**Hand-over note after the customer visit**

The customer runs science museums and shopping-centre events. They want a companion robot that children remember: a child-sized humanoid that walks, waves, bows and talks, and a wheeled vehicle that it steps onto by itself and rides. They expect to take 100 pairs a year.

What they need:

- The robot stands about 1.3 m tall and has two five-fingered hands, each carrying 1 kg.
- Robot on vehicle passes a 700 mm clear doorway.
- Two people lift each unit into a van: robot 40 kg at most, vehicle 25 kg.
- The robot works for 1.5 h on one charge, at 250 W on average. Supply is 48 V.
- Their charging cabinets end in M12 A-coded four-pin plugs, 48 V lithium, 4 A. Both units must take these.
- With its rider, the vehicle does 1.5 m/s on the flat and climbs ramps of 1 in 12.
- Their motion software places a foot within 8 mm. The vehicle must accept that error, then hold the rider through an emergency stop.
- Each unit has an emergency stop to ISO 13850. After a press the robot must come down under control, because children stand close.
- No loose cables on arms or legs for children to pull.
- Closed covers in the customer's red. They change colour details between events and want damaged covers replaced singly.
- Use is indoors, on dry hard floors, at 10 to 35 °C.

Cost aim: €30,000 to make one pair at this volume. They will compare us with a rented costume act, so this matters.

Processes and suppliers are open.

**Design reasoning**

**Standing on one leg sizes the joints**

1. **Loads.** I budget 35 kg for the robot. Each hip lies 142 mm from the middle, so one-legged standing with empty hands asks at most 35 × 9.81 × 0.142 = 49 N m of hip roll. Weight on the heel edge, 106.5 mm behind the ankle, asks 37 N m. On the side edge, at about 55 mm, it asks 19 N m.

2. **Axes.** Six in each leg, five in each arm, three in the waist and two in the neck make 27. Ten driven digits come on top.

3. **Two module diameters for 23 axes.** One size would save drawings, but the 90 mm module does not fit an arm cover 92 mm across with 2 mm walls. A size for each joint would split the batches, against the cost aim. So there are seven large modules, two long ones with a longer motor, and fourteen small ones, 59 mm across. Each has a frameless motor, a 20 to 1 planetary set, a crossed roller output bearing and a driver board. Output is motor torque × 20 × 0.92, rounded down in the table.

| Axis | Need, N m | Rated / peak, N m |
|---|---|---|
| Hip roll (long) | 49 | 51 / 99 |
| Hip pitch (large) | about 17, straight leg held level | 29 / 82 |
| Knee (large) | 39, two-legged squat with thighs level | 29 / 82 |
| Thigh and waist yaw (large) | small when standing | 29 / 82 |
| Ankle pitch / roll (two small) | 37 / 19 at the sole's edges | 15 / 44 and 9 / 26 |
| Waist pitch (two small) | about 29, bowing with loaded arms out | 18 / 52 |
| Waist roll (two small) | not critical | 21 / 61 |
| Shoulder (small) | about 10, arm out with 1 kg | 7.7 / 22 |
| Elbow and arm yaw (small) | about 4, forearm level with 1 kg | 7.7 / 22 |

Knee, ankle, waist pitch and shoulder exceed their ratings in these poses, and hold them only briefly on peak torque. The ankle manages one edge of the sole at a time, not its corner. The normal large motor would leave hip roll at 29 N m, hence the long module. Forearm roll and neck take bought servos, rated 2.5 N m with a peak of 5 N m. A finger's 0.4 N m gives 12 N at its middle joint, 34 mm out, and its worm holds without current.

**Three hip axes through one point**

4. **The pitch axis slants by 42 degrees.** With a level axis, the module's output is 65 mm from the hip's centre and the module is 74 mm long. That leaves 142 − 65 − 74 = 3 mm behind it, while the lead needs about 12 mm to turn. Slanting lifts the inner ends apart. The price is that a straight stride also uses roll and yaw.

5. **The thigh bracket carries the leg.** It is 7075, with a 13 mm upright and two gussets. At the lower output screws about 28 mm of width remains beside holes and slot: 28 × 13² / 6 = 790 mm³. The knee's peak and the offset weight make about 92 N m, or 116 MPa, where 7075 yields at about 500. Fatigue isn't shown: holes and slot raise the stress locally, and over very many steps 7075 endures only about 160 MPa. Its life must be worked out from walking loads, and the upright thickened if it falls short.

**Tilting foot and waist without motors there**

6. **Ankle.** A small module on the ankle axis, 40 mm up, would reach down to 10.5 mm, into a foot plate whose top is at 15 mm. Two modules therefore sit in the shin and work the heel through cranks and ball-ended rods. Moving together they pitch the foot; opposed, they roll it.

7. **Waist.** The same gimbal and ball joints serve here, above the yaw module. Both motors share each tilt, where modules in series would each carry it alone.

**A vehicle that keeps its driven wheels down**

8. **Rocker.** Two hub motors and two castors fixed to one plate would rock on an uneven floor. Both wheels and the rear castor ride on a rocker pivoted 88 mm behind the axle, with 5 degrees of swing each way. Its cross bar is steel, 80 × 15 × 476 mm and 4.5 kg, low down, to hold the far wheel when the robot steps on with one foot.

9. **Ramp.** At the brief's limits, with 2 kg in the hands, 67 kg on 1 in 12 pulls back with 55 N. I limit the wheels to 3 N m each: 6 / 0.085 = 71 N.

10. **Dock.** Each tray has 1.5 mm of play and a 30 degree flare up to 14 mm high, which gathers a foot 1.5 + 14 × tan 30° = 9.6 mm off. A toe hook and a sprung heel latch hold it.

**Fifty covers, 100 robots**

11. **Covers are sintered PA12, about 2 mm thick, painted, the bright trims chromed.** Some fifty different covers and trims at an assumed €5,000 a mould would add €2,500 to each first-year pair. Sintering also allows single replacements. Most covers screw to the frame or to their other half; most bright trims are bonded.

12. **The vehicle's body is vacuum-formed ABS.** One tool makes a 472 mm wide tub from 6 mm sheet, which thins to about 3 mm. It asks for 3 degrees of draft and rounded corners; a router cuts the openings.

13. **Frames.** Limb links are milled, mostly from 7075, and the torso's two 4 mm 6061 plates are laser-cut. Neither needs a mould. Module cases are turned in batches of shared parts.

**Power, stopping and leads**

14. **Supply.** The robot's 48 V, 10 Ah pack holds 26 cells of 18 Wh, which makes 468 Wh. The vehicle has its own 15 Ah pack, so no power contacts are needed in the dock.

15. **Stop.** Cutting power at once would drop the robot, as its joints have no brakes. The button first orders a squat, or braked wheels; contactors open after 2 s. With a foot docked, a fail-safe radio link makes either button stop both units.

16. **Leads.** Four wires, for 48 V and CAN, run from joint to joint through the hollow modules.

17. **Bought parts.** Motors, gear sets, bearings, seals, servos, ball joints, hub motors, castors, latches, packs, computers, cameras and lidar.

**Order of building**

- Build and calibrate each module on the bench.
- Bolt three into seats between the pelvis plates.
- Add the legs from the hip down, then the torso, arms and head, and close the covers of each in turn. Shins and forearms get theirs on the bench.
- Plug the leads of each limb before its covers close, then zero the joints. The inner knee guards and inner forearm shells come off once more for the plugs behind knee and elbow.
- Build the vehicle upward from its plate; pin on the rocker, then add wheels, shelf and body.

**Service**

- Rubber sole and backing plate change together, by eight screws.
- A puller lifts a module's rear cover to reach its board.
- The robot's battery lies under the back shell.

**Check against the brief**

- 100 pairs a year: the processes suit it, with one forming tool and no moulds. Bench hours and suppliers' capacity for 23 × 100 = 2,300 modules have to be worked out.
- Height: met, 1,276 mm to the crown.
- Doorway: met, 596 mm over the wheel hubs, while the rider's arms hang down.
- Mass: to be weighed. The plan is 50 kg for the pair. Summing the pieces suggests nearer 35 and 21 kg: over plan, under both limits.
- Hands, 1 kg each: met with bent elbows, which carry about 4 of their rated 7.7 N m, while 1 kg weighs 10 N against each finger's 12 N. Missed as a lasting hold at full stretch, where the shoulder exceeds its rating; peak torque covers short gestures. The shoulders need a longer motor, rated for 12 N m, a fifth above the estimated 10; its room has to be checked.
- Running time: 468 × 0.8 / 250 = 1.5 h, with no reserve; to be tested. Ageing cells will fall short, so a larger pack has to be worked out.
- 48 V and M12 charging: supply and 4 A socket are met on both units. The cabinets' pin assignment and end voltage must be asked of the customer; 13 cells in series take 54.6 V at most.
- Speed: met by the drive, 1,200 deg/s on 170 mm wheels = 1.78 m/s.
- Ramp: to be tested. 71 N of thrust against 55 N leaves only 16 N for rolling drag, and the wheels need a grip of about 0.4 on the flat and 0.6 across a slope.
- Foot error: met by flare and well. The flare takes in 9.6 mm, and the well's outer wall leaves the foot about 10 mm. With 6 mm, a foot 8 mm too far out would rub on that wall first, so it stands 4 mm further out, and the tub's side with it: the missing 8 − 6 = 2 mm, and as much again for play. The toe's way in under its hook with an 8 mm error is to be tested.
- Holding the rider: the strongest hub brakes stop at 1.6 m/s², and 40 kg, 0.7 m up, then lift at a 0.2 m foot with 40 × 1.6 × 0.7 / 0.2 = 224 N. Each latch holds 1,500 N: met for the latches. The toe hooks, and the robot's slump once the contactors open, are to be tested.
- Emergency stop: sequence designed in; ISO 13850 to be tested. It asks for a yellow background behind the red buttons, which the bare panels would miss, so a yellow disc is bonded round each. It is cut off 12 mm above the button's middle, where the robot's back falls away. The vehicle's panel goes on there and shows red above the button, so it must get a whole disc. That button is also only 228 mm up, where the standard recommends 0.6 to 1.7 m: it must go on a post. Going down 1 in 12, only 71 − 55 = 16 N is left to slow 67 kg, so the vehicle may still roll when the contactors open and the hub motors' own brakes close; that stop is to be tested too. In 2 s it loses only 16 / 67 × 2 = 0.48 m/s, so the drive slows to 0.4 m/s before the ramp's edge and keeps to it downhill; whether it sees that edge in time is to be tested. Missed on a complete power loss, which still lets the robot go limp. A standby pack ahead of the contactors must drive the squat then, and leg and waist drivers that lose even that must short their motors, so that the joints sink slowly, as they must after every press too, when the contactors leave the squatting robot limp; mass, room, current and cost have to be worked out, and both ways down tested. Hip roll's rating leaves only 51 / (9.81 × 0.142) − 35 = 1.6 kg for all that is added to the robot, and nothing once 2 kg are in its hands. At the brief's 40 kg, with loaded hands, one leg asks 42 × 9.81 × 0.142 = 59 N m, so the robot may then stand on it only for a step.
- Loose cables: met on the limbs. The leg leads can be glimpsed through the waist cover's open back.
- Red, separate covers: red is met on both units. The vehicle's body and the robot's knee guards, cuffs, hip, shoulder, waist and neck covers are red like its main shells, as grey or black ones would miss the customer's colour. Single replacement, and with it a change of colour details between events, is missed for the bonded trims and cuffs, which change with their shell; they must clip on instead, with clips that open only from inside. Closed covers are missed behind waist and heels, where the rods move. Stretch sleeves must close both gaps, too firm for a child's finger to press through to the rods; their fit at full tilt is to be tested.
- Indoor use: dry bushes and vented covers suit it; motor heat at 35 °C to be tested.
- Cost: not costed, so the €30,000 stays open until all parts and work are priced, the modules first. Shared modules, sintered covers and the formed body serve it.

Trade-off I accept: ankle roll narrows beyond 20 degrees of pitch.

The front castor is estimated to lift at 1.7 m/s² or on a 9.7 degree slope. The hub brakes therefore slip at 3.2 N m each: 2 × 3.2 / 0.085 = 75 N, which holds the ramp's 55 N and slows 21 + 35 = 56 kg at 1.3 m/s². A fifth weaker or stronger, they still hold 60 N, or brake at 1.6 m/s². Slip and lift are to be tested.

Not accepted as they stand: the far wheel only just stays down during stepping on; the rocker needs more ballast, to be worked out within the 25 − 21 = 4 kg left. The small castors make door sills doubtful; larger ones are needed, sized by test.

For the buyer: the model that follows doesn't have these changes yet: longer shoulder motors, a larger main pack for the robot, the standby pack and drivers that short their motors, clip-on trims and cuffs, stretch sleeves, a whole yellow disc and a raised stop button on the vehicle, more ballast and larger castors. Its release waits for all of them, and for every test, sum, price and customer's answer still open.

design.py (build123d, millimetres) builds the pieces and their assembly, and ends with product, the parts list, where each made piece names the folder of its shop programs. Its other words: bodies: what moves as one, the first standing still; joins: how the copies of a body hold; joints: a tree, each at 0 in the pose drawn; stops: copies that meet at the end of a range; loops: pins that close a linkage; couples: gears, screws, belts and cables; cables: drawn only; order: each copy with the way it comes from, and how far; show: about six seconds of the product at work; yearly: how many are made in a year; spec: the ratings, loads, sizes and flows of such a product; drives: what moves each axis; tools: tool points with their payload; balances: it walks, flies, swims or balances. Part 1 of 5:

FILE: design.py
"""Dual-form companion humanoid: a 1.3 m biped with 27 body axes and ten digits, and the wheeled chassis that it rides.

The robot faces -y; its left side is +x. Each link is built about its own joint, standing straight, for the left side.
"""
import math
from collections import defaultdict
from functools import cache
from types import SimpleNamespace

from build123d import *


# ---- Skeleton
ANKLE_Z, SHIN, THIGH = 40, 325, 227
KNEE_Z = ANKLE_Z + SHIN
HIP_Z = KNEE_Z + THIGH
HIP_X, HIP_SLANT, KNEE_BACK = 142, 42, 18
WAIST_FACE_Z, WAIST_Z = 767, 794  # the yaw module's output; the gimbal's centre
SHOULDER_X, SHOULDER_Z = 195, 1030
UPPER_ARM = 176
NECK_Z = 1162
THIGH_SEAM, ARM_SEAM, FOREARM_SEAM, CUFF_TOP, CUFF_END = 93, 82, 86, 170, 196  # below the hip, the shoulder and the elbow

STANCE = {"shoulder pitch": (-14, -8), "shoulder roll": (17, 0), "arm yaw": (30, 58), "elbow": (31, 37), "forearm roll": (0, 0), "neck yaw": (-33,), "neck pitch": (3,)}

# ---- Screws: clearance hole, head diameter
CLEAR = {2: 2.4, 2.5: 2.9, 3: 3.4, 4: 4.5, 5: 5.5, 6: 6.6}
HEAD = {2: 3.8, 2.5: 4.5, 3: 5.5, 4: 7, 5: 8.5, 6: 10}
PITCH = {2: 0.4, 2.5: 0.45, 3: 0.5, 4: 0.7, 5: 0.8, 6: 1}

BUTTON = {3: (5.7, 1.65, 2), 4: (7.6, 2.2, 2.5), 5: (9.5, 2.75, 3)}  # ISO 7380: head diameter, height, key
KEY = {2: 1.5, 2.5: 2, 3: 2.5, 4: 3, 5: 4, 6: 5}
PRESS, SLIP, BOND = 0.03, 0.04, 0.06  # on the diameter: a press fit's interference, the play of a pilot and of a bonded seat

# ---- Materials and finishes
AL7075, AL6061, STEEL, NYLON = "aluminium 7075-T6", "aluminium 6061-T6", "mild steel S235", "PA12"
RED, BLACK, BRIGHT = "#c8161d paint", "#1d1f22 paint", "chrome"
ANODISED, CLEAR_ANODISED = "black anodised aluminium", "aluminium"

# ---- Skin. Rows: height, then from and to across x, from and to across y, and how full the section is
WALL = 2
TORSO = ((20, -76, 76, -52, 66, 3), (50, -92, 92, -70, 80, 3.2), (90, -105, 105, -91, 90, 3.4), (140, -113, 113, -106, 97, 3.4), (195, -114, 114, -110, 100, 3.1),
         (306, -110, 110, -99, 99, 2.9))  # from the waist
TORSO_DOME, TORSO_RIM = 50, ((-120, 31), (-58, 31), (-20, 42, 30), (80, 72), (120, 72))  # the rim: y, z
SHOULDER_CONE, SHOULDER_RING = ((80, 71), (103, 68), (117, 61)), (62, 129)  # x, radius; the ring's radius and outer x
SHOULDER_CAP = (124, 60, 38)  # the bright cap, a circle from the front: its x, its radius, and its height above the shoulder
PELVIS_RING, PELVIS_RING_R = 93, 72  # where the shell ends on the hip axis, from the hip's centre
PELVIS_MIDDLE, PELVIS_FLANK = (0, 173, -80, 80, 3.7), (45, 12, 169, -79, 79, 2.7)  # low, high, front, back, fullness; the flank begins with its x at mid height
HEAD_ROWS = ((0, -91, 91, -26, 102, 3.1), (16, -96, 96, -31, 109, 3.3), (55, -99, 99, -33, 114, 3.5), (160, -96, 96, -34, 108, 3.4))  # from the face backward; heights from the neck axis
HEAD_FRONT, HEAD_DOME = -66, 60
THIGH_CAP = ((-THIGH_SEAM + 0.6, -61, 61, -61, 61, 2), (-55, -60, 60, -63, 61, 2.15), (-22, -57, 57, -66, 60, 2.4), (56, -56, 56, -66, 58, 2.5))  # from the hip
THIGH_ROWS = ((-270, 18, 61, -25, 61, 3), (-200, -14, 62, -40, 61, 3), (-168, -53, 63, -52, 61, 2.7), (-132, -59, 62, -59, 61, 2.3), (-THIGH_SEAM - 0.6, -61, 61, -61, 61, 2))
SHIN_ROWS = ((-307, -42, 42, -44, 64, 3.6), (-288, -44, 44, -46, 67, 3.8), (-220, -50, 50, -57, 67, 3.8), (-155, -54, 54, -64, 67, 3.8), (-80, -55, 55, -68, 66, 3.6),
             (-30, -51, 51, -70, 50, 3.4), (38, -48, 48, -69, 30, 3))  # from the knee
GUARD_LINE, COLLAR_LINE, KNEE_BARREL = ((-99, -154), (18, -154), (30, -147), (99, -147)), -289, 52
ARM_CAP = ((-ARM_SEAM + 0.6, -46, 46, -46, 46, 2), (-45, -45, 45, -48, 46, 2.2), (-18, -45, 45, -50, 45, 2.5), (50, -44, 44, -51, 44, 2.6))  # from the shoulder
ELBOW_ROWS = ((-UPPER_ARM - 35, 8, 45, -35, 35, 3), (-150, -26, 45, -38, 38, 2.8), (-120, -42, 45, -42, 42, 2.3), (-ARM_SEAM - 0.6, -45, 45, -45, 45, 2))
FOREARM_ROWS = ((-CUFF_END, -34, 34, -37, 37, 4), (-CUFF_TOP, -37, 37, -40, 40, 4), (-125, -41, 41, -43, 43, 3.4), (-FOREARM_SEAM, -44, 44, -44, 44, 2.4), (-45, -42, 42, -42, 42, 2.8), (39, -41, 41, -39, 39, 3.4))  # from the elbow
TRIM = 4  # the width of the bright rings on the arms

# ---- Joint modules. Depths run from the output face, at z = 0, into the module
RATIO, EFFICIENCY = 20, 0.92
LIP, BOARD = 5.5, 1.6  # the depth at which the output bearing begins; the driver board's thickness
LARGE = SimpleNamespace(
    name="Large", rim=90, body=89.4, nose=71, length=74, seat=24, flange=4,  # outside; the mounting face and the flange behind it
    bolt=4, bolt_r=40.5, bolt_depth=8.3, bolt_length=16, ring=6,  # mounting screws, and the metal under their heads
    screw=6, screw_r=14, screw_length=30, plate=8, dowel=5,  # output screws, likewise
    hub=45, seal=52, bore=40, race=65, width=10,  # lip seal; crossed roller bearing
    carrier=6, gears=20, mesh=58, sun=16, planet=19, bulkhead=2,
    stator=85, stack=15, winding=5, land=2.2, gap=63, rotor=51, torque=(1.6, 4.5), rpm=2300,  # the 85 frame, stacked to order
    shaft=17, bearing=26, boss=32, boss_end=50, tube=10, tube_wall=1, magnet=(19, 34), track_r=13.5, board=86.4, cap=1.5, socket_r=31, lead=2.2, lead_r=36,
    case_pin=(3, 12))
SMALL = SimpleNamespace(
    name="Small", rim=59, body=55, nose=45, length=62, seat=19, flange=3,
    bolt=3, bolt_r=26, bolt_depth=6.4, bolt_length=12, ring=5,
    screw=4, screw_r=8.5, screw_length=25, plate=6, dowel=3,
    hub=28, seal=35, bore=25, race=41, width=8,
    carrier=4, gears=15, mesh=34, sun=8.4, planet=11, bulkhead=1.5,
    stator=50, stack=14, winding=4, land=1.6, gap=35, rotor=26, torque=(0.42, 1.2), rpm=3800,
    shaft=10, bearing=19, boss=22, boss_end=39, tube=6, tube_wall=0.5, magnet=(13, 29), track_r=11.25, board=51.8, cap=1.2, socket_r=18.3, lead=1.4, lead_r=22,
    case_pin=(2, 10))
# Hip roll holds the whole biped on one leg, 49 N m: its module is the large one with a longer motor, and shares all other parts with it
LONG = SimpleNamespace(**{**vars(LARGE), "name": "Long", "length": 87, "stack": 28, "boss_end": 63, "torque": (2.8, 5.4), "rpm": 1900})
LONG_PARTS = ("motor case", "stator", "rotor", "rotor hub", "sun gear", "cable tube")
for m in (LARGE, SMALL, LONG):
    m.race_end = LIP + m.width
    m.gears_end = m.race_end + m.gears
    m.floor = m.gears_end + m.bulkhead
    m.stack_start = m.floor + 1 + m.winding
    m.stack_end = m.stack_start + m.stack
    m.hub_end = m.stack_end + 3
    m.board_face = m.stack_end + m.winding + 1.5
ROTOR_BEARING_WIDTH = 7
TIGHT, BALL_SEAT = 0.07, 0.03  # the interference of ring gear, rear cover and knurled rotor seat; the play in which the rotor's bearing is bonded
DRAW = 0.15  # the gap between gear case and motor case, and between output flange and carrier, so that the screws clamp the bearing's rings
COVER_GAP, BOARD_SLOT, BOARD_TAB = 0.3, 5, 4.6  # the rear cover seats on the board, not on the case; two tabs of the board lie in slots of the case
HUB_WEB, HUB_STEP, MOUTH = 5, 0.5, 3  # the rotor hub's web, and the shaft's step down to its knurl; the bush before the cable tube
TUBE_PLAY, SEAL_GAP = 0.06, 0.5  # the cable tube's play in the cover's bush; how far the seal stands off the output bearing
SHAFT_COLLAR = 2.5  # on the diameter: the shaft's shoulder and the spacer, between which the rotor bearing's inner ring is caught
SWELL = 0.06  # the nose is turned smaller by this, which the ring gear stretches it by when it is pressed in
CODE_DISC, CODE_GAP = 1.2, 1.3  # an encoder's code disc, and how far its face is from the board: 0.4 over a chip of 0.9
SOCKET, SOCKET_X, SOCKET_PIN, SOCKET_PINS = (12, 6, 7.4), 6.2, 1.9, (-3.4, 0.6)  # the harness socket: its size; where the two of a module stand; the holes of its power contacts
LEAD_ANGLES = (225, 270, 315)  # where the windings' leads come through the driver board

# ---- Pelvis and leg frames
HIP_FACE, HIP_DISC = 65, 108  # the pitch module's output, from the hip's centre; the disc that it turns
RING = SimpleNamespace(outer=92, thick=9)  # what holds a large module
SEAT_THICK, PELVIS_HALF, PELVIS_PLATE, SEAT_PITCH = 10, 47, (46, 51), 15
ROLL_FACE = RING.thick / 2 - LARGE.seat  # y of the roll module's output
YAW_FACE, KNEE_FACE = -65, 42  # z from the hip; x from the leg's middle
ANKLE_MODULES, ANKLE_Y, ANKLE_FACE = (-112, -180), -18, 30  # their heights from the knee, their y, their outputs' x
SHIN_HALF, RAIL = 16, (-55, -50)
CRANK_ROOMS = (-78, -146, -214)  # hollows in the shin beam's back, for the cranks' balls at the ends of their swing
PELVIS_POSTS = ((-45, 118), (45, 118), (0, 62))  # x, z of the back shell's screws
HIP_COVER_SCREWS = ((-29, 50.5), (29, 50.5))
THIGH_CAP_SCREWS = ((-19, -20), (19, -20), (-21, -44), (21, -44))  # x, z
# The thigh bracket: its upright's thickness; its half width; its gussets' inner x, top z and end y; the radii along the gussets and round the upright's root
GUSSET = SimpleNamespace(upright=13, half=30, x=21.5, top=-36, end=8, corner=6.5, root=3)
CHANNEL = SimpleNamespace(inner=46, outer=57.5, edge=32, face=55, flange_end=-146, hollow_end=-168, end=-172)  # the thigh beam round its yaw module: radii, x, and z
THIGH_GROOVE, GROOVE_LEAN, THIGH_SLOT = 8.4, 10, (-150, -164)  # the harness's groove, which leans forward from the knee, and the heights of the slot by which it crosses the beam
THIGH_SPLIT, THIGH_SCREWS = 8, [(CHANNEL.face, y, z) for y, z in ((-6, -128), (1, -196), (15, -126), (31, -192))]
THIGH_REST = (CHANNEL.face, 15, -162)  # this post of the shell only rests on the beam, which stays whole beside the slot
GUARD_SCREWS = ((27, -39, -66), (16, -47, -146), (-16, -48, -70), (-16, -47, -146))
SHIN_SCREWS = ((16, -30, -216), (9, -4, -266))  # and the same on the other side

# ---- Gimbals and rods of ankles and waist
PIN, BUSH, BUSH_FLANGE = 10, (12, 7), 18  # ISO 3547 wrapped bushes: the housing is reamed 12 H7, the pin ground 10 f7
PIN_GROUND, PIN_SEAT, BUSH_OVER, BUSH_PLAY = 9.98, 9.95, 0.04, 0.04  # the pin and the hole that grips it; a bush's oversize as sold, and its play once pressed in
GIMBAL, GIMBAL_WINDOW = (38, 64, 18), (16.1, 42)
ROLL_PIN_Y, PIN_LOCK_Y, PIN_LOCK, PIN_FLAT = GIMBAL_WINDOW[1] / 2 + 1, 26, (3, 5), (3.5, 1)  # a roll pin's inner end; its set screw's place, thread and length; its flat's length and depth
LUG, LUG_R, LUG_NECK = 14, 12, 15.6
ANKLE_CRANK, ANKLE_BIAS, HEEL = 45, 10, (27, 45, -12)  # radius, degrees below level; the heel's ball from the ankle
WAIST_CRANK, WAIST_BIAS, WAIST_BALL, CRANK_BEVEL = 50, 10, (70, 59, -22), 2
BALL_RISE, BALL_SHANK, ROD_GRIP = 11, 25, 10

# ---- Foot, from the ankle
SOLE, SOLE_PLATE, FOOT_TOP = 4, 1, 15  # the rubber, the sheet that backs it, and the foot plate's top, from the floor
SOLE_INSET = 3.5  # the rubber stands back from the edge, so that metal meets the dock's ramps
FOOT_PLAN = ((-44, 110, 30), (44, 110, 30), (60, -38, 110), (51, -92, 44), (-51, -92, 44), (-60, -38, 110))
FOOT_POCKETS = (((5, -82, 6.5), (17, -82, 6.5), (44, -48, 6.5), (5, -48, 6.5)), ((14, -40, 6.5), (51, -40, 16), (47, 6, 6.5), (14, 6, 6.5)),
                ((14, 12, 6.5), (37, 12, 6.5), (37, 52, 6.5), (14, 52, 6.5)), ((5, 58, 6.5), (36, 58, 6.5), (23, 100, 6.5), (5, 100, 6.5)))
TREAD = ((0, -58, 46, 6, 0), (0, -42, 52, 6, 0), (0, -14, 42, 7, 0), (0, 32, 40, 5, 0), (0, 52, 56, 6, 0), (0, 74, 44, 6, 0), (0, 94, 36, 5, 0),
         (-36, -28, 62, 6, 88), (36, -28, 62, 6, 92))  # x, y, length, width, angle
SOLE_HOLES = [(s * x, y) for x, y in ((28, -76), (48, -40), (42, 22), (33, 84)) for s in (1, -1)]

# ---- Torso frame, from the waist's gimbal
SHOULDER = SHOULDER_Z - WAIST_Z
FRAME_HALF, FRAME_PLATE = 31, 4
TORSO_SEAT, TORSO_SEAT_PITCH = 8, 12
WAIST_MODULE_FACE, WAIST_MODULE_Z, CRANK_STOP_Z = 81, 74, 97.5  # the last: the back plate's ledges, which stop the cranks short of the battery
SHOULDER_FACE, SHOULDER_DISC = 57, 66  # the pitch module's output, from the shoulder's centre; the disc that it turns
NECK_SEAT_Z, NECK_SEAT_PITCH, WAIST_LUG_SCREWS = 259, 16, (51, 63)
BATTERY, BATTERY_Z, BATTERY_SCREWS, BATTERY_SOCKET = (184, 50, 150), 177, (85, 32), (-47, 228)  # the socket: x, z
PACK_FEET, PACK_EAR, PACK_PLUG = 2.5, 6, (22, 12)  # a pack stands clear of the screw heads under it; the plug is an XT90
COMPUTER, COMPUTER_Z, COMPUTER_SCREWS = (110, 38, 84), 182, (45, 34)
CONTROLLER, CONTROLLER_Z, CONTROLLER_SCREWS = (70, 16, 44), 94, (29, 16)
SAFETY, SAFETY_Z, SAFETY_SCREWS = (70, 16, 28), 233, (29, 9)
POWER_BOARD, POWER_BOARD_Z, POWER_BOARD_SCREWS, STANDOFF = (112, 96), 168, (51, 43), 8
PORTS = {"battery": (-45, 24), "safety": (48, 25), "left leg": (15, -42), "right leg": (-15, -42), "left arm": (33, -42), "right arm": (-33, -42), "waist": (0, -42),
         "neck": (-40, -13), "fans": (-20, -13), "logic": (-8, -13), "bus": (20.5, -27)}  # on the power board
PORT_HEIGHT, UNIT_SOCKETS = 8, (-25, 0, 25)
CAMERA, CAMERA_Z, CAMERA_Y, CAMERA_SCREWS = (84, 22, 22), 247, -70, (22.5, -5)
FAN, FAN_AT, FAN_SCREWS = (40, 10), (28, 80), 16
BACK_POSTS, TORSO_TIES = ((55.5, 80), (57, 260)), ((103, 146), (48, 281))  # x, z, on both sides

# ---- Arm frames
SMALL_RING = SimpleNamespace(outer=61, thick=7)
ARM_RING_Y = -10.5  # the mounting face of the shoulder's roll module
ARM_ROLL_FACE, ARM_YAW_FACE, ELBOW_FACE = ARM_RING_Y - SMALL.seat, -46, 30.5
SHOULDER_COVER_SCREWS = ((-13, 39), (13, 39))
ARM_CAP_SCREWS = ((-11, -14), (11, -14), (-12, -31), (12, -31))
ELBOW_SCREWS = ((-9, -122), (-9, -152), (9, -122), (9, -152))  # y, z
FOREARM_PLATE, FOREARM_SCREWS = (-42, -36), ((-6, 6), (-39, -32.5))  # the screws: their y; their z inside and outside
SERVO = SimpleNamespace(d=42, length=46, output=26, screw_r=9.5, rear=[(x, y) for x in (-6, 6) for y in (-14, 14)], bore=6, plate=4)
WRIST, WRIST_FLANGE, WRIST_SCREW_R, CUFF_FLOOR = -186, 38, 14, 3

# ---- Neck and head, from the neck's pitch axis
NECK_FACE = WAIST_Z + NECK_SEAT_Z + SERVO.length - NECK_Z
NECK_COVER_SCREWS = (-52, -40)
DISPLAY, DISPLAY_Y, DISPLAY_Z, DISPLAY_SCREWS = (136, 8, 76), -50, 38, (36, 26)
HEAD_POSTS, HEAD_TIES, HEAD_SPLIT = ((-12, 58), (12, 58), (-35, 38), (35, 38)), ((80, 2), (80, 74)), -22

# ---- Hand, from the wrist's face; the palm looks toward -x and the thumb stands in front
HAND_Z = WRIST - CUFF_FLOOR
KNUCKLE, FINGER_PITCH, FINGER_HALF = (3, -82), 19, 8.8  # x, z
THUMB_AT, THUMB_CURL = (-17, -31, -36), (-0.34, 0, -0.94)  # its knuckle, and the way that it closes
FINGER_CLOSED, THUMB_DRAWN, FINGER_OPEN = 80, 46, 5  # the first phalanx, from straight
PROXIMAL, DISTAL, DISTAL_CLOSED = 34, 26, 168  # lengths to the next joint and to the tip's root; the second phalanx in the fist
FINGER_SHAFT = (5, 6.5)  # square, across flats and across its rounded corners
FINGER_SERVO = (16, 12, 48)  # thick, wide, long from its shaft
LINK_PINS, LINK_Y = ((3.1, -6.3), (5.3, 3.8)), (3.3, 4.5)  # in the fist, from the knuckle and from the middle joint
HAND_BACK_SCREWS, HAND_CROWN = [(s * FINGER_PITCH, z) for s in (1, -1) for z in (-14, -65)], 230  # y, z, at the wrist and between the knuckles; the radius of the hand's back
HAND_BOARD, HAND_BOARD_AT, HAND_ROOM = (50, 15), (-4, 0, -26.25), (-6, 27, -18.5)  # the room's floor, half length and top
HAND_PORTS, HAND_PORT_HEIGHT, HAND_INLET = [(9 * k, -4.8) for k in range(-2, 3)], 4.2, (2.4, 3.3)  # on the hand board: the fingers' sockets, and the arm's
LEAD_ROOM = (8.5, 7.5)  # before the arm's socket, where the wires spread: half width and height
THUMB_LEAD = ((-5, 26, -27), (-15, 17, -35))  # the hole for the thumb's lead

# ---- Covers. Each is screwed to its link through posts, or tied to its other half
POST, POST_FLOOR, SCREW_WELL, TIE_FLOOR = 9, 2.5, 6.2, 4
LONG_POST, MAIN_POST = 12, 14  # posts over 25 long; those that carry torso and head
PELVIS_TIES, CROTCH = ((0, 34), (-63, 143), (63, 143)), (22, 58)  # x, z; the insert's height and half length
THIGH_CAP_TIES, ARM_CAP_TIES = ((-45, -72), (50, -50)), ((-29, -51), (35, -49))
SMALL_HOLE, THIGH_STRIP = 4, ((34, 47), (-99, -15), (-222, -176))  # the plain holes in the covers; the bright plate over the knee: x, y, z
HIP_RING_HOLES, HIP_COVER_HOLES = (35, 83), (30, (34, 62))  # degrees to either side of posts and neck, and where along the axis
GUARD_HOLES, SHIN_HOLES, ELBOW_HOLES, FOREARM_HOLES = ((26, -28), (41, -24)), ((25, -160), (25, -238)), (17, -8), (24, -81)  # y, z; under the upper arm x, y
CUFF_HOLES, SHOULDER_RING_HOLES, FINE_HOLE = ((-12, -177), (-12, -192)), (48, 6), 3  # x, z; radius and count; the diameter of both
HIP_COVER, SHOULDER_COVER = (50.4, 93, 46, 1.8), (33.5, 58, 29, 0)  # the cup's radius and back, the neck's radius, and the cup's rise over the cable
CHEST_SLOT, CHEST_BEZEL, CHEST_EYE = (78, 15), 3, (52, -2, 5)
PANE_Y, PANE_LAP, PANE = -98, 1.5, 2  # the chest window's seat, how far it lies behind the bezel all round, and its thickness
STOP_AT, STOP_WELL = (80, 275), 40  # y, z
PANEL_HOLE, BACK_PANEL = 16.2, ((0, 0), (-33, 7), (33, 7))  # stop button, power button and charge socket: across, and down from the first
STOP_DISC = (20.4, 39, 1, 12)  # the yellow disc round a stop button: bore, diameter, thickness, and the height above its middle at which it is cut off
SPEAKER, SPEAKER_AT, SPEAKER_SLOT = (28, 5), (87, 22, 50), (30, 3.5)
FACE_RIM, SCREEN = (4, 7), (-74, 74, -78, 4)  # the bright rim lies so far inside the face's edge
WAIST_COVER = ((-26, -34, 34, -47, 47, 3.4), (-4, -46, 46, -53, 53, 3.4), (25, -53, 53, -57, 57, 3.4))
NECK_COVER = (33, -24)  # radius, top

# ---- Chassis, from the floor under its axle
PARKED, TRAVEL = (-640, 520), 600
# The tub's plan is that at its lower edge; hood, deck and wells are given at the plate's top. The body is vacuum-formed, so its walls lean by 3 degrees
TUB = SimpleNamespace(half=236, front=-191, back=193, low=65, top=153, edge=10, rim=6, cove=6, foot=4, wall=3, draft=3)
HOOD_TOP, HOOD_EDGE, HOOD_PLAN = 274, 14, ((73, -96, 28), (73, 62, 110), (103, 146, 40), (103, 194, 28))
HAUNCH, HAUNCH_BLEND = ((104, TUB.top), (84, 225)), 30  # x, z of the flank by which the rear rim climbs the hood
DECK_TOP, DECK_HALF, DECK_EDGE, DECK_BLEND = 190, 72, 13, 16
WELL = ((44, -96, 20), (82, -132, 12), (104, -132, 12), (104, -165, 14), (209.5, -165, 48), (209.5, 128, 10), (198, 140, 10), (198, 163, 12), (104, 163, 18), (60, 120, 20))  # deck and hood are its inner wall
STEP_Y, STEP_Z = -136, 139  # the shallow recess before each well
BASE = (69, 74)  # the plate's underside and top
WHEEL, WHEEL_X, AXLE = (170, 46), 266, 16
# Both wheels and the rear castor ride on one rocker, so that all four stay on an uneven floor: its pivot and swing; its arms' x, top and end; the flat bar between them
# Body and rider stand on the front castor and on this pivot: far enough aft to keep that castor down, and near enough to the axle to load the wheels
ROCKER = SimpleNamespace(y=88, z=55, swing=5, x=(214, 238), top=100, end=144, bar=(80, 15), bar_top=45, screws=(17, 33), lug_screws=17)
ROCKER_GAP, CASTOR_GAP, ARCH = (203, -32, 42), (33, 102), (202, 40, 122)  # the plate's notches for arms and castor; the body's arch over an axle: from this x, half as long, so high
CASTOR = SimpleNamespace(d=52, wide=30, trail=20, plate=60, pitch=23, y=(-152, 157))  # the rear one
SKIRT_NOTCH, HOOD_DOT = (85, 70), 4  # over the front castor: half width, top
DOCK_Y, TRAY_FLOOR, TRAY_TOP, TRAY_PLAY = -12, 79, 89, 1.5
FUNNEL, FUNNEL_ANGLE = 14, 30
HOOK_LIP, HEEL_LIP = TRAY_FLOOR + FOOT_TOP + 1.5, TRAY_FLOOR + FOOT_TOP + 1  # the undersides of hook and bolt; the foot comes in toe first, tilted by 8 degrees
TRAY_SCREWS, HOOK_SCREWS = ((-36, -50), (36, -50), (-28, 80), (28, 80)), ((-16, -101), (16, -101))
LATCH, LATCH_Y, LATCH_SCREWS, LATCH_STROKE = (44, 33, 46), 149, (16, 14), 12
BOLT_LAP, BOLT_RAMP, BOLT_BLADE = 9, 33, 6  # how far the bolt lies over the heel; the height of its ramp, which leans as the flare does and reaches back past it; the ramp's thickness
LIDAR, LIDAR_Y, LIDAR_SCREWS = (62, 56), -146, (17, 17)
NOSE_WINDOW, NOSE_WINDOW_Z = (44, 88), 133
BASE_BATTERY, BASE_BATTERY_Y, BASE_BATTERY_SCREWS, BASE_BATTERY_SOCKET = (120, 102, 168), 20, (39, 89), (35, 86)  # the socket, in its rear end: x, height
BASE_COMPUTER_Y, COMPUTER_SPACER = -118, 3
SHELF, SHELF_Z, SHELF_POSTS = (118, -76, 180, 3), 184, ((22, -70), (50, 168))
RISER, GROMMET = (47, 142), 16  # where the cables pass plate and shelf, and the size of those holes
REAR_Z, REAR_PANEL = 228, ((0, 0), (-48, 0), (48, 0))  # stop button, power button and charge socket
WHEEL_DRIVE, WHEEL_DRIVE_SCREWS = (96, 26, 76), (40, 30)
TRAY_PLAN = ((-56, 121, 42), (56, 121, 42), (62.5, 40, 110), (62.5, -108, 42), (-62.5, -108, 42), (-62.5, 40, 110))
FLOOR_SCREWS = ((110, -126), (184, -126), (186, 130), (108, 118))  # through the wells' floors, before and behind each tray


# ======== Tools of the drawing board
X, Y, Z = Vector(1, 0, 0), Vector(0, 1, 0), Vector(0, 0, 1)
CUT, KEEP = Mode.SUBTRACT, Mode.INTERSECT


def polar(radius, degrees):
    return radius * math.cos(math.radians(degrees)), radius * math.sin(math.radians(degrees))


def circle_of(radius, count=4, start=45):
    return [polar(radius, start + 360 * k / count) for k in range(count)]


def rod(d, at, way, length):
    """A cylinder that starts at a point and runs one way."""
    return Solid.make_cylinder(d / 2, length, Plane(origin=at, z_dir=way))


def slab(x=(-600, 600), y=(-600, 600), z=(-600, 600)):
    """A box between limits."""
    return Solid.make_box(x[1] - x[0], y[1] - y[0], z[1] - z[0], Plane(origin=(x[0], y[0], z[0])))


def outline(points):
    """A face in XY through corners (u, v) or (u, v, corner radius)."""
    corners, ends, edges = [Vector(p[0], p[1]) for p in points], [], []
    for k, (here, point) in enumerate(zip(corners, points)):
        a, b = (corners[k - 1] - here).normalized(), (corners[(k + 1) % len(corners)] - here).normalized()
        half, radius = math.radians(a.get_angle(b)) / 2, point[2] if len(point) > 2 else 0
        run = radius / math.tan(half)
        ends.append((here + a * run, here + (a + b).normalized() * radius * (1 / math.sin(half) - 1) if radius else None, here + b * run))
    for k, (start, middle, end) in enumerate(ends):
        straight = (start - ends[k - 1][2]).dot((corners[k] - corners[k - 1]).normalized())
        assert straight > -1e-6, f"the radius at {points[k]} is too large"
        edges += [Edge.make_line(ends[k - 1][2], start)] if straight > 1e-6 else []
        edges += [Edge.make_three_point_arc(start, middle, end)] if middle is not None else []
    face = Face(Wire(edges))
    return face if face.normal_at().Z > 0 else -face


def prism(points, axis, start, end):
    """An outline drawn out along "x" (its corners are y, z), "y" (x, z) or "z" (x, y)."""
    plane, way = {"x": (Plane.YZ, X), "y": (Plane.XZ, Y), "z": (Plane.XY, Z)}[axis]
    face = points if isinstance(points, Face) else outline(points)
    return Solid.extrude(face.moved(Pos(way * start) * plane.location), way * (end - start))


def blended(faces, radius):
    """Faces joined into one, with every inside corner rounded."""
    face = faces[0].fuse(*faces[1:]).clean().face()
    hollow = [v for v in face.vertices() if sum(face.is_inside(Vector(v) + Vector(polar(0.2, 5 + 10 * k))) for k in range(36)) > 19]
    return face.fillet_2d(radius, hollow)


def disc(d, u=0, v=0):
    return Face(Wire.make_circle(d / 2)).moved(Pos(u, v))


def oblong(u0, u1, v0, v1, radius):
    return [(u0, v0, radius), (u1, v0, radius), (u1, v1, radius), (u0, v1, radius)]


def bar(a, b, radius):
    """A face with round ends about two points."""
    with BuildSketch(mode=Mode.PRIVATE) as sketch:
        SlotCenterPoint(((a[0] + b[0]) / 2, (a[1] + b[1]) / 2), b, 2 * radius)
    return sketch.sketch.face()


def symmetric(half):
    return list(half) + [(-p[0], *p[1:]) for p in half[::-1]]


def spun(points, at=Plane.XY):
    """A section (radius, height) revolved about the plane's normal."""
    return Solid.revolve(outline(points).moved(Rot(0, 0, 77) * Plane.XZ.location), 360, Axis.Z).moved(at.location)


def turned(points):
    """A turned piece, from its section (diameter, height)."""
    with BuildPart() as piece:
        with BuildSketch(Plane.XZ):
            Polygon(*[(d / 2, z) for d, z in points], align=None)
        revolve(axis=Axis.Z)
    return piece.part


def sleeve(bore, outer, z0, z1, edge=0.0):
    """A plain ring, with its edges broken."""
    if not edge:
        return turned([(bore, z0), (outer, z0), (outer, z1), (bore, z1)])
    e = 2 * edge
    return turned([(bore + e, z0), (outer - e, z0), (outer, z0 + edge), (outer, z1 - edge), (outer - e, z1), (bore + e, z1), (bore, z1 - edge), (bore, z0 + edge)])


def mirrored(piece):
    with BuildPart() as other:
        add(piece.mirror(Plane.YZ), clean=False)
    return other.part


def section(x0, x1, y0, y1, n, plane):
    """A closed outline between limits. n: 2 an ellipse, 3 full, 6 nearly square."""
    a, b, points = (x1 - x0) / 2, (y1 - y0) / 2, []
    for k in range(24):
        c, s = polar(1, 67.5 + 15 * k)
        r = (abs(c) ** n + abs(s) ** n) ** (-1 / n)
        points.append(plane.from_local_coords((x0 + a + a * r * c, y0 + b + b * r * s)))
    return Wire([Edge.make_spline(points, periodic=True, parameters=list(range(25)))])


def rounded(row, depth, full):
    """Rows that close an end as a dome of that depth. full: across x and across y, 2 for an ellipse, more for a barrel."""
    z, x0, x1, y0, y1, n = row
    x, y, rows = (x0 + x1) / 2, (y0 + y1) / 2, []
    for rise in (0.992, 0.95, 0.86, 0.72, 0.52, 0.28, 0):
        fx, fy = ((1 - rise**p) ** (1 / p) for p in full)
        rows.append((z + depth * (1 - rise), x + (x0 - x) * fx, x + (x1 - x) * fx, y + (y0 - y) * fy, y + (y1 - y) * fy, n))
    return rows


def even(rows, count):
    """Rows at even steps, on curves that pass through the given ones and never overshoot them."""
    steps = [math.hypot(b[0] - a[0], max(abs(v - u) for u, v in zip(a[1:5], b[1:5]))) for a, b in zip(rows, rows[1:])]
    rates = [[(v - u) / h for u, v in zip(a, b)] for a, b, h in zip(rows, rows[1:], steps)]
    slopes = [rates[0], *([2 * p * q / (p + q) if p * q > 0 else 0 for p, q in zip(a, b)] for a, b in zip(rates, rates[1:])), rates[-1]]
    out = []
    for i in range(count):
        s, k = i * sum(steps) / (count - 1), 0
        while k < len(steps) - 1 and s > steps[k]:
            s, k = s - steps[k], k + 1
        t, h = s / steps[k], steps[k]
        out.append([(1 + 2 * t) * (1 - t) ** 2 * a + t * (1 - t) ** 2 * h * p + t * t * (3 - 2 * t) * b + t * t * (t - 1) * h * q for a, b, p, q in zip(rows[k], rows[k + 1], slopes[k], slopes[k + 1])])
    return out


@cache
def flowing(rows, wall=0.0, start=0, end=0, count=12, full=(2, 2), at=Plane.XY):
    """A smooth solid along Z through rows (z, x0, x1, y0, y1, n). start, end: the depth of a dome there.
    With wall: the room inside it, which runs 1 past an end that has no dome."""
    rows = list(rows)
    if wall:
        near = [(rows[max(k - 1, 0)], rows[min(k + 1, len(rows) - 1)]) for k in range(len(rows))]
        rows = [(r[0], *(r[i] + wall * math.hypot(1, (b[i] - a[i]) / (b[0] - a[0])) * (1 if i % 2 else -1) for i in range(1, 5)), r[5]) for r, (a, b) in zip(rows, near)]
    for way, dome in ((1, start), (-1, end)):
        first, *rest = rows[::way]
        first = (first[0] + way * (wall if dome else -bool(wall)), *first[1:])
        rows = ((rounded(first, way * (dome - wall), full) if dome else [first]) + rest)[::way]
    return Solid.make_loft([section(*r[1:], at.offset(r[0])) for r in even(rows, count)])


# ======== The parts list, and where each copy goes
PIECES, PLACES, BODIES = {}, defaultdict(list), defaultdict(list)
JOINS, JOINTS, STOPS, DRIVES, COUPLES, LOOPS, CABLES, ORDER = [], [], [], [], [], [], [], []


def made(name, material, finish, **more):
    """Enters a piece that the shop makes."""
    PIECES[name] = {"folder": name.lower().replace(" ", "_"), "material": material, "finish": finish, **more}
    return cache


def bought(name, sold_as, material, finish, grams, **more):
    """Enters a piece that is bought."""
    PIECES[name] = {"bought": sold_as, "material": material, "finish": finish, "grams": grams, **more}
    return cache


def tapped(d, points, way, depth, male=False):
    """The threads of a bought piece."""
    return [{"male": male, "d": d, "pitch": PITCH.get(d, 1.25), "from": list(p), "to": list(Vector(p) + way * depth)} for p in points]


def step(copies, way=None, travel=60):
    """One step of the assembly: these copies come from that way."""
    copies = [copies] if isinstance(copies, str) else list(copies)
    return {"put": copies, "from": [round(v, 6) for v in way], "travel": travel} if way else {"put": copies}


def then(steps, way, travel=120):
    """Adds a second straight move to the way out of the last step."""
    last = steps.pop()
    steps.append({"put": last["put"], "path": [[v * last["travel"] for v in last["from"]], [v * travel for v in way]]})


def group(name, steps, way, travel=120):
    """Steps that are done on the bench, and the step that brings their result."""
    return [{"group": name, "steps": steps}, step("@" + name, way, travel)]


class Link:
    """A rigid body and its frame. Points and directions are given for the left side; a link of the right side mirrors them."""

    def __init__(self, name, frame, side=1):
        self.name, self.frame, self.side = name, frame, side

    def own(self, v):
        v = Vector(v)
        return Vector(self.side * v.X, v.Y, v.Z)

    def point(self, p):
        return [round(v, 4) for v in (self.frame * Pos(self.own(p))).position]

    def way(self, v):
        return [round(c, 7) for c in (Location((0, 0, 0), self.frame.orientation) * Pos(self.own(v).normalized())).position]

    def at(self, origin=(0, 0, 0), z=Z, x=None, y=None):
        """A place on this link, by the piece's origin, its z and either its x or its y."""
        z = self.own(z).normalized()
        x = self.own(x) if x else self.own(y or (Y if abs(z.Y) < 0.9 else Z)).cross(z)
        return self.frame * Plane(origin=self.own(origin), x_dir=x, z_dir=z).location

    def shifted(self, origin, z=Z, x=None, y=None, name=None):
        """The same body, or the one named, with another frame, in which nothing is mirrored."""
        return Link(name or self.name, self.at(origin, z, x, y))

    def handed(self, name):
        return ("Left " if self.side > 0 else "Right ") + name

    def put(self, name, origin=(0, 0, 0), z=Z, x=None, y=None):
        PLACES[name].append(self.at(origin, z, x, y))
        BODIES[self.name].append(copy := f"{name}-{len(PLACES[name])}")
        return copy

    def fit(self, name, way, origin=(0, 0, 0), z=Z, x=None, y=None, travel=120, steps=ORDER):
        """Puts a piece, as the next step."""
        steps.append(step(copy := self.put(name, origin, z, x, y), way and self.way(way), travel))
        return copy

    def screws(self, standard, points, way, travel=None):
        """A step of screws, whose heads bear at these points and look that way."""
        name = "Screw " + standard.replace("ISO4762 ", "").replace("ISO7380", "button").replace("ISO4026", "set").replace("TAPPING", "tapping")
        PIECES[name] = {"bought": standard, "finish": "blackened steel"}
        return step([self.put(name, p, way) for p in points], self.way(way), travel or float(standard.split("x")[1]) + 60)

    def hinge(self, name, child, at, axis, limits=None, angle=0, **more):
        """The link that turns on this one. limits: from standing straight; angle: as drawn."""
        turn = self.own(axis).normalized() * self.side
        JOINTS.append({"name": name, "type": "hinge", "on": self.name, "moves": child, "at": self.point(at), "axis": [self.side * v for v in self.way(axis)],
                       **({"range": [limits[0] - angle, limits[1] - angle]} if limits else {}), **more})
        return Link(child, self.frame * Pos(self.own(at)) * Location((0, 0, 0), turn, angle), self.side)


def join(a, b, how):
    JOINS.append([a, b, how])


def copies(name, piece):
    return [piece.moved(place) for place in PLACES[name]]


# ======== Standard parts
def make_cap_screw(d, length):
    """ISO 4762."""
    with BuildPart() as screw:
        add(turned([(0, -length), (0.8 * d, -length), (d, 0.1 * d - length), (d, 0), (HEAD[d], 0), (HEAD[d], d), (0, d)]))
        with BuildSketch(Plane.XY.offset(d)):
            RegularPolygon(KEY[d] / 2, 6, major_radius=False)
        extrude(amount=-0.55 * d, mode=CUT)
    return screw.part


def make_button_screw(d, length):
    """ISO 7380."""
    head, high, key = BUTTON[d]
    with BuildPart() as screw:
        add(turned([(0, -length), (d, -length), (d, 0), (head, 0), (head, 0.3 * high), (1.25 * key, high), (0, high)]))
        with BuildSketch(Plane.XY.offset(high)):
            RegularPolygon(key / 2, 6, major_radius=False)
        extrude(amount=-0.6 * high, mode=CUT)
    return screw.part


def make_set_screw(d, length):
    """ISO 4026."""
    with BuildPart() as screw:
        add(turned([(0, -length), (d - 2 * PITCH[d], -length), (d, PITCH[d] - length), (d, 0), (0, 0)]))
        with BuildSketch():
            RegularPolygon(d / 4, 6, major_radius=False)
        extrude(amount=-0.4 * length, mode=CUT)
    return screw.part


def make_tapping_screw(d, length):
    """Pan head, for plastics."""
    with BuildPart() as screw:
        add(turned([(0, -length), (0.2 * d, -length), (d, 0.8 * d - length), (d, 0), (1.9 * d, 0), (1.9 * d, 0.48 * d), (1.25 * d, 0.83 * d), (0, 0.83 * d)]))
        with Locations((0, 0, 0.83 * d)):
            Box(d, 0.2 * d, 0.8 * d, mode=CUT)
            Box(0.2 * d, d, 0.8 * d, mode=CUT)
    return screw.part


def make_dowel_pin(d, length):
    """ISO 2338."""
    return turned([(0, 0), (0.8 * d, 0), (d, 0.1 * d), (d, length - 0.1 * d), (0.8 * d, length), (0, length)])


# ======== Skin: each link's outer body, and with a wall the room inside it
def hip_axis(distance, side=1):
    """The plane across the hip pitch axis, so far inward from the hip's centre; it faces the hip."""
    out = Vector(side * math.cos(math.radians(HIP_SLANT)), 0, -math.sin(math.radians(HIP_SLANT)))
    return Plane(origin=Vector(side * HIP_X, 0, 0) - out * distance, x_dir=Y, z_dir=out)


@cache
def pelvis_skin(wall=0.0):
    """Lofted from one hip ring over the middle to the other."""
    x, low, high, front, back, n = PELVIS_FLANK
    sections = []
    for side in (1, -1):
        ring, r = hip_axis(PELVIS_RING - bool(wall), side), PELVIS_RING_R - wall
        lean = Vector(side * math.sin(math.radians(HIP_SLANT / 2)), 0, math.cos(math.radians(HIP_SLANT / 2)))
        planes = Plane(ring.origin, Y, ring.z_dir * side), Plane(Vector(side * x, 0, (low + high) / 2), Y, Y.cross(lean))
        half = (high - low) / 2 / lean.Z - wall
        sections += [section(-r, r, -r, r, 2, planes[0]), section(front + wall, back - wall, -half, half, n, planes[1])][::side]
    low, high, front, back, n = PELVIS_MIDDLE
    sections.insert(2, section(front + wall, back - wall, low + wall, high - wall, n, Plane.YZ))
    return Solid.make_loft(sections)


def torso_skin(wall=0.0):
    return flowing(TORSO, wall, end=TORSO_DOME, count=18, full=(2.4, 2.2))


FACE = Plane(origin=(0, HEAD_FRONT, 0), x_dir=X, z_dir=Y)  # its z runs into the head, its y down the face


def head_skin(wall=0.0):
    return flowing(tuple((z, x0, x1, -high, -low, n) for z, x0, x1, low, high, n in HEAD_ROWS), wall, end=HEAD_DOME, count=18, at=FACE)


def thigh_cap_skin(wall=0.0):
    return flowing(THIGH_CAP, wall, end=56, count=16, full=(2, 2.5))


def thigh_skin(wall=0.0):
    return flowing(THIGH_ROWS, wall, start=43, count=18, full=(3.5, 2))


def shin_skin(wall=0.0):
    return flowing(SHIN_ROWS, wall, end=44, count=22, full=(2.4, 2.4))


def arm_cap_skin(wall=0.0):
    return flowing(ARM_CAP, wall, end=48, count=16, full=(2, 2.6))


def elbow_skin(wall=0.0):
    return flowing(ELBOW_ROWS, wall, start=35, count=16, full=(3.5, 2))


def forearm_skin(wall=0.0):
    return flowing(FOREARM_ROWS, wall, end=39, count=22, full=(4.5, 2))


# ======== Joint modules
def gear_case(m):
    """Holds the seal, the output bearing and the ring gear. Its nose is the pilot of the mounting."""
    back, nose = m.seat + m.flange - DRAW, m.nose - SLIP - SWELL
    with BuildPart() as case:
        add(turned([(m.seal + 0.6, -1), (m.nose - 1.2, -1), (nose, -1.6), (nose, -m.seat), (m.rim - 0.8, -m.seat), (m.rim, -m.seat - 0.4), (m.rim, -back),
                    (m.race + 0.8, -back), (m.race - PRESS, 0.4 - back), (m.race - PRESS, -LIP), (m.seal - PRESS, -LIP), (m.seal - PRESS, -1.3)]))
        with Locations(*[(x, y, -m.seat) for x, y in circle_of(m.bolt_r)]):
            Hole(CLEAR[m.bolt] / 2, m.flange)
        with Locations((m.bolt_r, 0, -m.seat)):
            Hole((m.case_pin[0] - 0.02) / 2, m.flange)
    return case.part


def motor_case(m):
    """Holds the rotor's bearing in a boss, the stator against a shoulder, and the driver board on a step. A dowel clocks it to the gear case."""
    front, end, room = m.seat + m.flange, m.length - m.cap - COVER_GAP, m.stator - 2 * m.land + 1.4
    neck = [(m.rim, -m.floor), (m.body, -m.floor - (m.rim - m.body) / 2)]
    with BuildPart() as case:
        add(turned([(m.race + 0.8, -front), (m.rim, -front), *neck, (m.body, -end), (m.board + 0.8, -end), (m.board + 0.2, 0.3 - end), (m.board + 0.2, -m.board_face),
                    (m.stator + BOND, -m.board_face), (m.stator + BOND, -m.stack_start), (room, -m.stack_start), (room, -m.floor), (m.boss, -m.floor), (m.boss, -m.boss_end),
                    (m.bearing + 0.6, -m.boss_end), (m.bearing + BALL_SEAT, 0.3 - m.boss_end), (m.bearing + BALL_SEAT, ROTOR_BEARING_WIDTH - m.boss_end), (m.bearing - 3, ROTOR_BEARING_WIDTH - m.boss_end),
                    (m.bearing - 3, -m.gears_end), (m.race - PRESS, -m.gears_end), (m.race - PRESS, -front - 0.4)]))
        with Locations(*[(x, y, -front) for x, y in circle_of(m.bolt_r)]):
            Hole(m.bolt / 2, m.bolt_depth)
        with Locations((m.bolt_r, 0, -front)):
            Hole((m.case_pin[0] + 0.1) / 2, m.case_pin[1] - m.flange + 0.4)
        with BuildSketch(Plane.XY.offset(-end)):
            Rectangle(m.rim, BOARD_SLOT)
        extrude(amount=end - m.board_face, mode=CUT)
    return case.part


def rear_cover(m):
    """Pressed home on the board's rim, clocked by its window over both sockets. A puller hooks under its flange, in the case's two slots."""
    wall, spigot, rim = m.length - m.cap, m.board + 0.2 + TIGHT, m.board_face + BOARD
    with BuildPart() as cover:
        add(turned([(m.board - 2, -rim), (m.board - 0.4, -rim), (spigot, -rim - 0.3), (spigot, -wall), (m.body, -wall), (m.body, 0.6 - m.length), (m.body - 1.2, -m.length),
                    (m.tube + 2, -m.length), (m.tube + 2, -wall), (m.board - 2, -wall)]))
        with BuildSketch(Plane.XY.offset(-m.length)), Locations((0, m.socket_r)):
            RectangleRounded(2 * SOCKET_X + SOCKET[0] + 1, SOCKET[1] + 1, 2.2)
        extrude(amount=m.cap, mode=CUT)
    return cover.part


def output_flange(m):
    """With the planet carrier it clamps the bearing's inner ring; the seal runs on its rim."""
    end = m.race_end - DRAW
    with BuildPart() as flange:
        add(turned([(m.tube + BOND, 0), (m.hub - 1, 0), (m.hub, -0.5), (m.hub, -LIP), (m.bore + PRESS, -LIP), (m.bore + PRESS, 0.4 - end), (m.bore - 0.8, -end), (m.tube + BOND, -end)]))
        with PolarLocations(m.screw_r, 4, 45):
            Hole(CLEAR[m.screw] / 2)
        with PolarLocations(m.screw_r, 2):
            Hole((m.dowel - 0.02) / 2)
    return flange.part


def rotor_hub(m):
    """A cup under the magnet ring, pressed on the knurled end of the sun gear's shaft as far as the spacer; its boss centres the encoder's code disc."""
    front, seat, cup, web, bore = m.stack_start - 2, m.rotor - BOND, m.rotor - 3, m.hub_end - HUB_WEB, m.shaft - 2 * HUB_STEP
    return turned([(cup, -front), (seat - 0.6, -front), (seat, -front - 0.3), (seat, 1 - m.hub_end), (m.rotor + 3, 1 - m.hub_end), (m.rotor + 3, -m.hub_end), (m.magnet[0] - BOND, -m.hub_end),
                   (m.magnet[0] - BOND, -m.hub_end - 1.2), (bore, -m.hub_end - 1.2), (bore, -web - 0.3), (bore + 0.6, -web), (cup, -web)])


def rotor_bearing_spacer(m):
    """The hub's web presses it on the bearing's inner ring, and that on the shaft's shoulder."""
    return sleeve(m.shaft + 0.1, m.shaft + SHAFT_COLLAR, HUB_WEB - m.hub_end, -m.boss_end)


def cable_tube(m):
    """Turns with the output, keeps the harness off the rotor, and carries the output encoder's code disc. Its rear end runs in the cover's bush, and its bond cures so."""
    return sleeve(m.tube - 2 * m.tube_wall, m.tube, -m.length, -MOUTH - 0.1)


def driver_board(m):
    with BuildPart() as board:
        with BuildSketch():
            add(blended([disc(m.board), outline(oblong(0.3 - m.body / 2, m.body / 2 - 0.3, -BOARD_TAB / 2, BOARD_TAB / 2, 0))], 0.5))
            Circle(m.tube / 2 + 0.5, mode=CUT)
            with Locations(*[(s * (SOCKET_X + x), m.socket_r) for x in SOCKET_PINS for s in (1, -1)]):
                Circle(SOCKET_PIN / 2, mode=CUT)
            with Locations(*[polar(m.lead_r, angle) for angle in LEAD_ANGLES]):
                Circle(m.lead / 2, mode=CUT)
        extrude(amount=BOARD)
    return board.part


def make_stator(m):
    outer, inner, a, b = m.stator - 2 * m.land, m.gap + 2.6, -m.stack_start, -m.stack_end
    return turned([(m.gap, a), (inner, a), (inner, a + m.winding), (outer, a + m.winding), (outer, a), (m.stator, a), (m.stator, b), (outer, b), (outer, b - m.winding), (inner, b - m.winding), (inner, b), (m.gap, b)])


def make_rotor(m):
    return sleeve(m.rotor, m.gap - 1.2, -m.stack_end - 2, 2 - m.stack_start)


def make_output_race(m, outer):
    """One ring of the crossed roller bearing; the rollers are a ridge on the inner one."""
    pitch, mid, h = (m.bore + m.race) / 2 - 0.5, -LIP - m.width / 2, 0.24 * m.width
    if outer:
        return turned([(pitch + 0.5, -LIP), (m.race, -LIP), (m.race, -m.race_end), (pitch + 0.5, -m.race_end), (pitch + 0.5, mid - h), (pitch + 0.1 + 2 * h, mid), (pitch + 0.5, mid + h)])
    return turned([(m.bore, -LIP), (pitch - 0.5, -LIP), (pitch - 0.5, mid + h + 0.2), (pitch + 2 * h, mid), (pitch - 0.5, mid - h - 0.2), (pitch - 0.5, -m.race_end), (m.bore, -m.race_end)])

def make_rotor_race(m, outer):
    """One ring of the double-row ball bearing; the balls are a ridge on the inner one."""
    pitch, a, b = (m.shaft + m.bearing) / 2, ROTOR_BEARING_WIDTH - m.boss_end, -m.boss_end
    if outer:
        return turned([(pitch + 1, a), (m.bearing, a), (m.bearing, b), (pitch + 1, b), (pitch + 1, b + 1), (pitch + 2.4, b + 1), (pitch + 2.4, a - 1), (pitch + 1, a - 1)])
    return turned([(m.shaft, a), (pitch - 1, a), (pitch - 1, a - 1.03), (pitch + 2.34, a - 1.03), (pitch + 2.34, b + 1.03), (pitch - 1, b + 1.03), (pitch - 1, b), (m.shaft, b)])


def make_planet_carrier(m):
    """The reducer's output with its two dowels, and the planets of both stages as plain rollers."""
    plate, orbit, split = m.race_end + m.carrier, (m.mesh - m.planet) / 2 - 0.1, m.race_end + 0.72 * m.gears
    with BuildPart() as carrier:
        add(sleeve(m.tube + 0.6, (m.bore + m.race) / 2 - 1.5, -plate, -m.race_end))
        add([rod(m.planet, (x, y, -plate), -Z, split - plate) for x, y in circle_of(orbit, 4, 0)])
        add(sleeve(m.sun + 1, m.mesh - 4, -split - 1, -split))
        add([rod(m.planet, (x, y, -split - 1), -Z, m.gears_end - split - 1.5) for x, y in circle_of(orbit, 3, 0)])
        add([rod(m.dowel, (x, y, -m.race_end), Z, m.race_end + 4) for x, y in circle_of(m.screw_r, 2, 0)])
        add([rod(m.screw, (x, y, -m.race_end), -Z, m.carrier) for x, y in circle_of(m.screw_r)], mode=CUT)
    return carrier.part


def make_sun_gear(m):
    """Its shoulder lies on the bearing's inner ring; its journal ends short of the hub, which stops on the spacer."""
    top, neck, seat, web, end = m.race_end + m.carrier + 0.5, m.gears_end + 0.5, m.boss_end - ROTOR_BEARING_WIDTH, m.hub_end - HUB_WEB - 0.5, m.hub_end + 1.2
    collar, journal, knurl = m.shaft + SHAFT_COLLAR, m.shaft + 0.01, m.shaft - 2 * HUB_STEP + TIGHT
    return turned([(m.tube + 0.6, -top), (m.sun, -top), (m.sun, -neck), (collar, -neck - 0.5), (collar, -seat), (journal, -seat), (journal, 0.5 - web), (knurl, -web),
                   (knurl, 0.3 - end), (knurl - 0.6, -end), (m.tube + 0.6, -end)])


def motor_name(m):
    return f"frameless torque motor {m.stator} x {m.stack}, bore {m.rotor}, 48 V, {m.torque[0]} N m, with thermistor"


def enter_module(m, grams):
    """The parts list of one size. grams: stator, rotor, both rings of each bearing, ring gear, carrier, sun, both code discs."""
    for part in ("gear case", "motor case", "output flange"):
        made(f"{m.name} {part}", AL7075, ANODISED)
    for part in ("rear cover", "rotor hub", "rotor bearing spacer", "cable tube"):
        made(f"{m.name} {part}", AL6061, ANODISED if part == "rear cover" else CLEAR_ANODISED)
    made(f"{m.name} driver board", "FR4", "green")
    motor = motor_name(m)
    output = f"crossed roller bearing {m.bore} x {m.race} x {m.width}, split outer ring"
    balls = f"double-row angular contact ball bearing {m.shaft} x {m.bearing} x {ROTOR_BEARING_WIDTH}, sealed"
    reducer = f"hollow two-stage planetary reducer set {m.race}, {RATIO} to 1, with shouldered and knurled input shaft"
    holes = tapped(m.screw, [(x, y, -m.race_end) for x, y in circle_of(m.screw_r)], -Z, m.carrier)
    for (part, sold_as, material, finish, more), weight in zip((
            ("stator", motor, "laminated silicon steel and copper", "copper", {}), ("rotor", motor, "steel ring with neodymium magnets", "nickel", {}),
            ("output bearing outer ring", output, "bearing steel", "ground steel", {}), ("output bearing inner ring", output, "bearing steel", "ground steel", {}),
            ("rotor bearing outer ring", balls, "bearing steel", "ground steel", {}), ("rotor bearing inner ring", balls, "bearing steel", "ground steel", {}),
            ("ring gear", reducer, "hardened steel", "blackened steel", {}), ("planet carrier", reducer, "hardened steel", "steel", {"threads": holes}), ("sun gear", reducer, "hardened steel", "ground steel", {})), grams):
        bought(f"{m.name} {part}", sold_as, material, finish, weight, **more)
    bought(f"{m.name} seal", f"lip seal G {m.hub} x {m.seal} x 4", "rubber NBR", "black rubber", round(m.hub / 15, 1))
    bought(f"{m.name} cable bush", f"snap-in plain bearing bush {m.tube} x {m.tube + 2}, for {m.cap} mm sheet", "PA66", "black plastic", 0.1)
    bought(f"{m.name} mouth bush", f"plain cable bush {m.tube - 2 * m.tube_wall:g} x {m.tube} x {MOUTH}", "PA66", "black plastic", 0.1)
    for shaft, bore, weight in (("rotor", m.magnet[0], grams[-2]), ("output", m.tube, grams[-1])):  # with poles so fine, a disc's field dies out within the board, short of the other shaft's chip
        bought(f"{m.name} {shaft} encoder magnet", f"axial nonius code disc {m.magnet[1]} x {bore}, two tracks of 32 and 31 pole pairs", "steel faced with magnetic rubber", "black steel", weight)
    PIECES[f"{m.name} case pin"] = {"bought": "ISO2338 {}x{}".format(*m.case_pin)}


enter_module(LARGE, (352, 134, 93, 67, 6, 6, 100, 175, 43, 9, 6))
enter_module(SMALL, (113, 49, 28, 22, 4, 4, 46, 52, 11, 3.4, 4.5))
for part in ("motor case", "rotor hub", "cable tube"):
    made(f"Long {part}", PIECES[f"Large {part}"]["material"], PIECES[f"Large {part}"]["finish"])
PIECES["Long stator"] = {**PIECES["Large stator"], "bought": motor_name(LONG), "grams": 580}
PIECES["Long rotor"] = {**PIECES["Large rotor"], "bought": motor_name(LONG), "grams": 226}
PIECES["Long sun gear"] = {**PIECES["Large sun gear"], "grams": 64}


def make_large_gear_case():
    return gear_case(LARGE)


def make_large_motor_case():
    return motor_case(LARGE)


def make_large_rear_cover():
    return rear_cover(LARGE)


def make_large_output_flange():
    return output_flange(LARGE)


def make_large_rotor_hub():
    return rotor_hub(LARGE)


def make_large_rotor_bearing_spacer():
    return rotor_bearing_spacer(LARGE)


def make_large_cable_tube():
    return cable_tube(LARGE)


def make_large_driver_board():
    return driver_board(LARGE)


def make_long_motor_case():
    return motor_case(LONG)


def make_long_rotor_hub():
    return rotor_hub(LONG)


def make_long_cable_tube():
    return cable_tube(LONG)


def make_small_gear_case():
    return gear_case(SMALL)


def make_small_motor_case():
    return motor_case(SMALL)


def make_small_rear_cover():
    return rear_cover(SMALL)


def make_small_output_flange():
    return output_flange(SMALL)


def make_small_rotor_hub():
    return rotor_hub(SMALL)


def make_small_rotor_bearing_spacer():
    return rotor_bearing_spacer(SMALL)


def make_small_cable_tube():
    return cable_tube(SMALL)


def make_small_driver_board():
    return driver_board(SMALL)


def make_ring_gear(m):
    """Ground oversize, so that it grips the bore that also takes the bearing."""
    return sleeve(m.mesh, m.race - PRESS + TIGHT, -m.gears_end, -m.race_end, 0.3)


def make_lip_seal(m):
    """As sold: the lip is smaller than its track, and the rim larger than its bore. It is pressed in flush with the nose."""
    lip, rim, z = m.hub - 0.4, m.seal + 0.2, SEAL_GAP - LIP
    return turned([(lip, z + 0.9), (m.hub + 3, z + 3.1), (m.seal - 2, z + 3.1), (m.seal - 2, z), (rim, z), (rim, z + 4), (m.hub + 1.6, z + 4), (lip, z + 1.7)])


def make_cable_bush(m):
    """Centres the cable tube; a barb behind the cover's wall holds it."""
    face, wall, d, bore = -m.length, m.cap - m.length + 0.05, m.tube + 1.96, m.tube + TUBE_PLAY
    return turned([(m.tube + 0.4, wall + 0.5), (d - 0.4, wall + 0.5), (d + 0.7, wall), (d, wall), (d, face), (d + 2, face), (d + 2, face - 0.6), (m.tube + 1, face - 0.6), (bore, face), (bore, wall)])


def make_mouth_bush(m):
    return sleeve(m.tube - 2 * m.tube_wall, m.tube, -MOUTH - 0.1, -0.1, 0.2)


def make_rotor_magnet(m):
    return sleeve(*m.magnet, CODE_GAP - m.board_face, -m.hub_end)


def make_output_magnet(m):
    """Its collar is bonded on the cable tube, with a feeler gauge between disc and chip."""
    face, end = -m.board_face - BOARD - CODE_GAP, m.cap + 0.8 - m.length
    return turned([(m.tube + BOND, face), (m.magnet[1], face), (m.magnet[1], face - CODE_DISC), (m.tube + 3, face - CODE_DISC), (m.tube + 3, end), (m.tube + BOND, end)])


@bought("Harness socket", "keyed low-profile board socket 12 x 6, two power contacts 30 A 100 V and two for signals, for a flush plug with snap-in crimp contacts", "PA6", "yellow plastic", 1.2)
def make_harness_socket():
    w, d, h = SOCKET
    with BuildPart() as socket:
        add(prism(oblong(-w / 2, w / 2, -d / 2, d / 2, 1.5), "z", 0, h))
        add(prism([(0.8 - w / 2, 0.8 - d / 2, 0.7), (w / 2 - 2, 0.8 - d / 2), (w / 2 - 0.8, 0), (w / 2 - 2, d / 2 - 0.8), (0.8 - w / 2, d / 2 - 0.8, 0.7)], "z", 1.5, h), mode=CUT)
    return socket.part
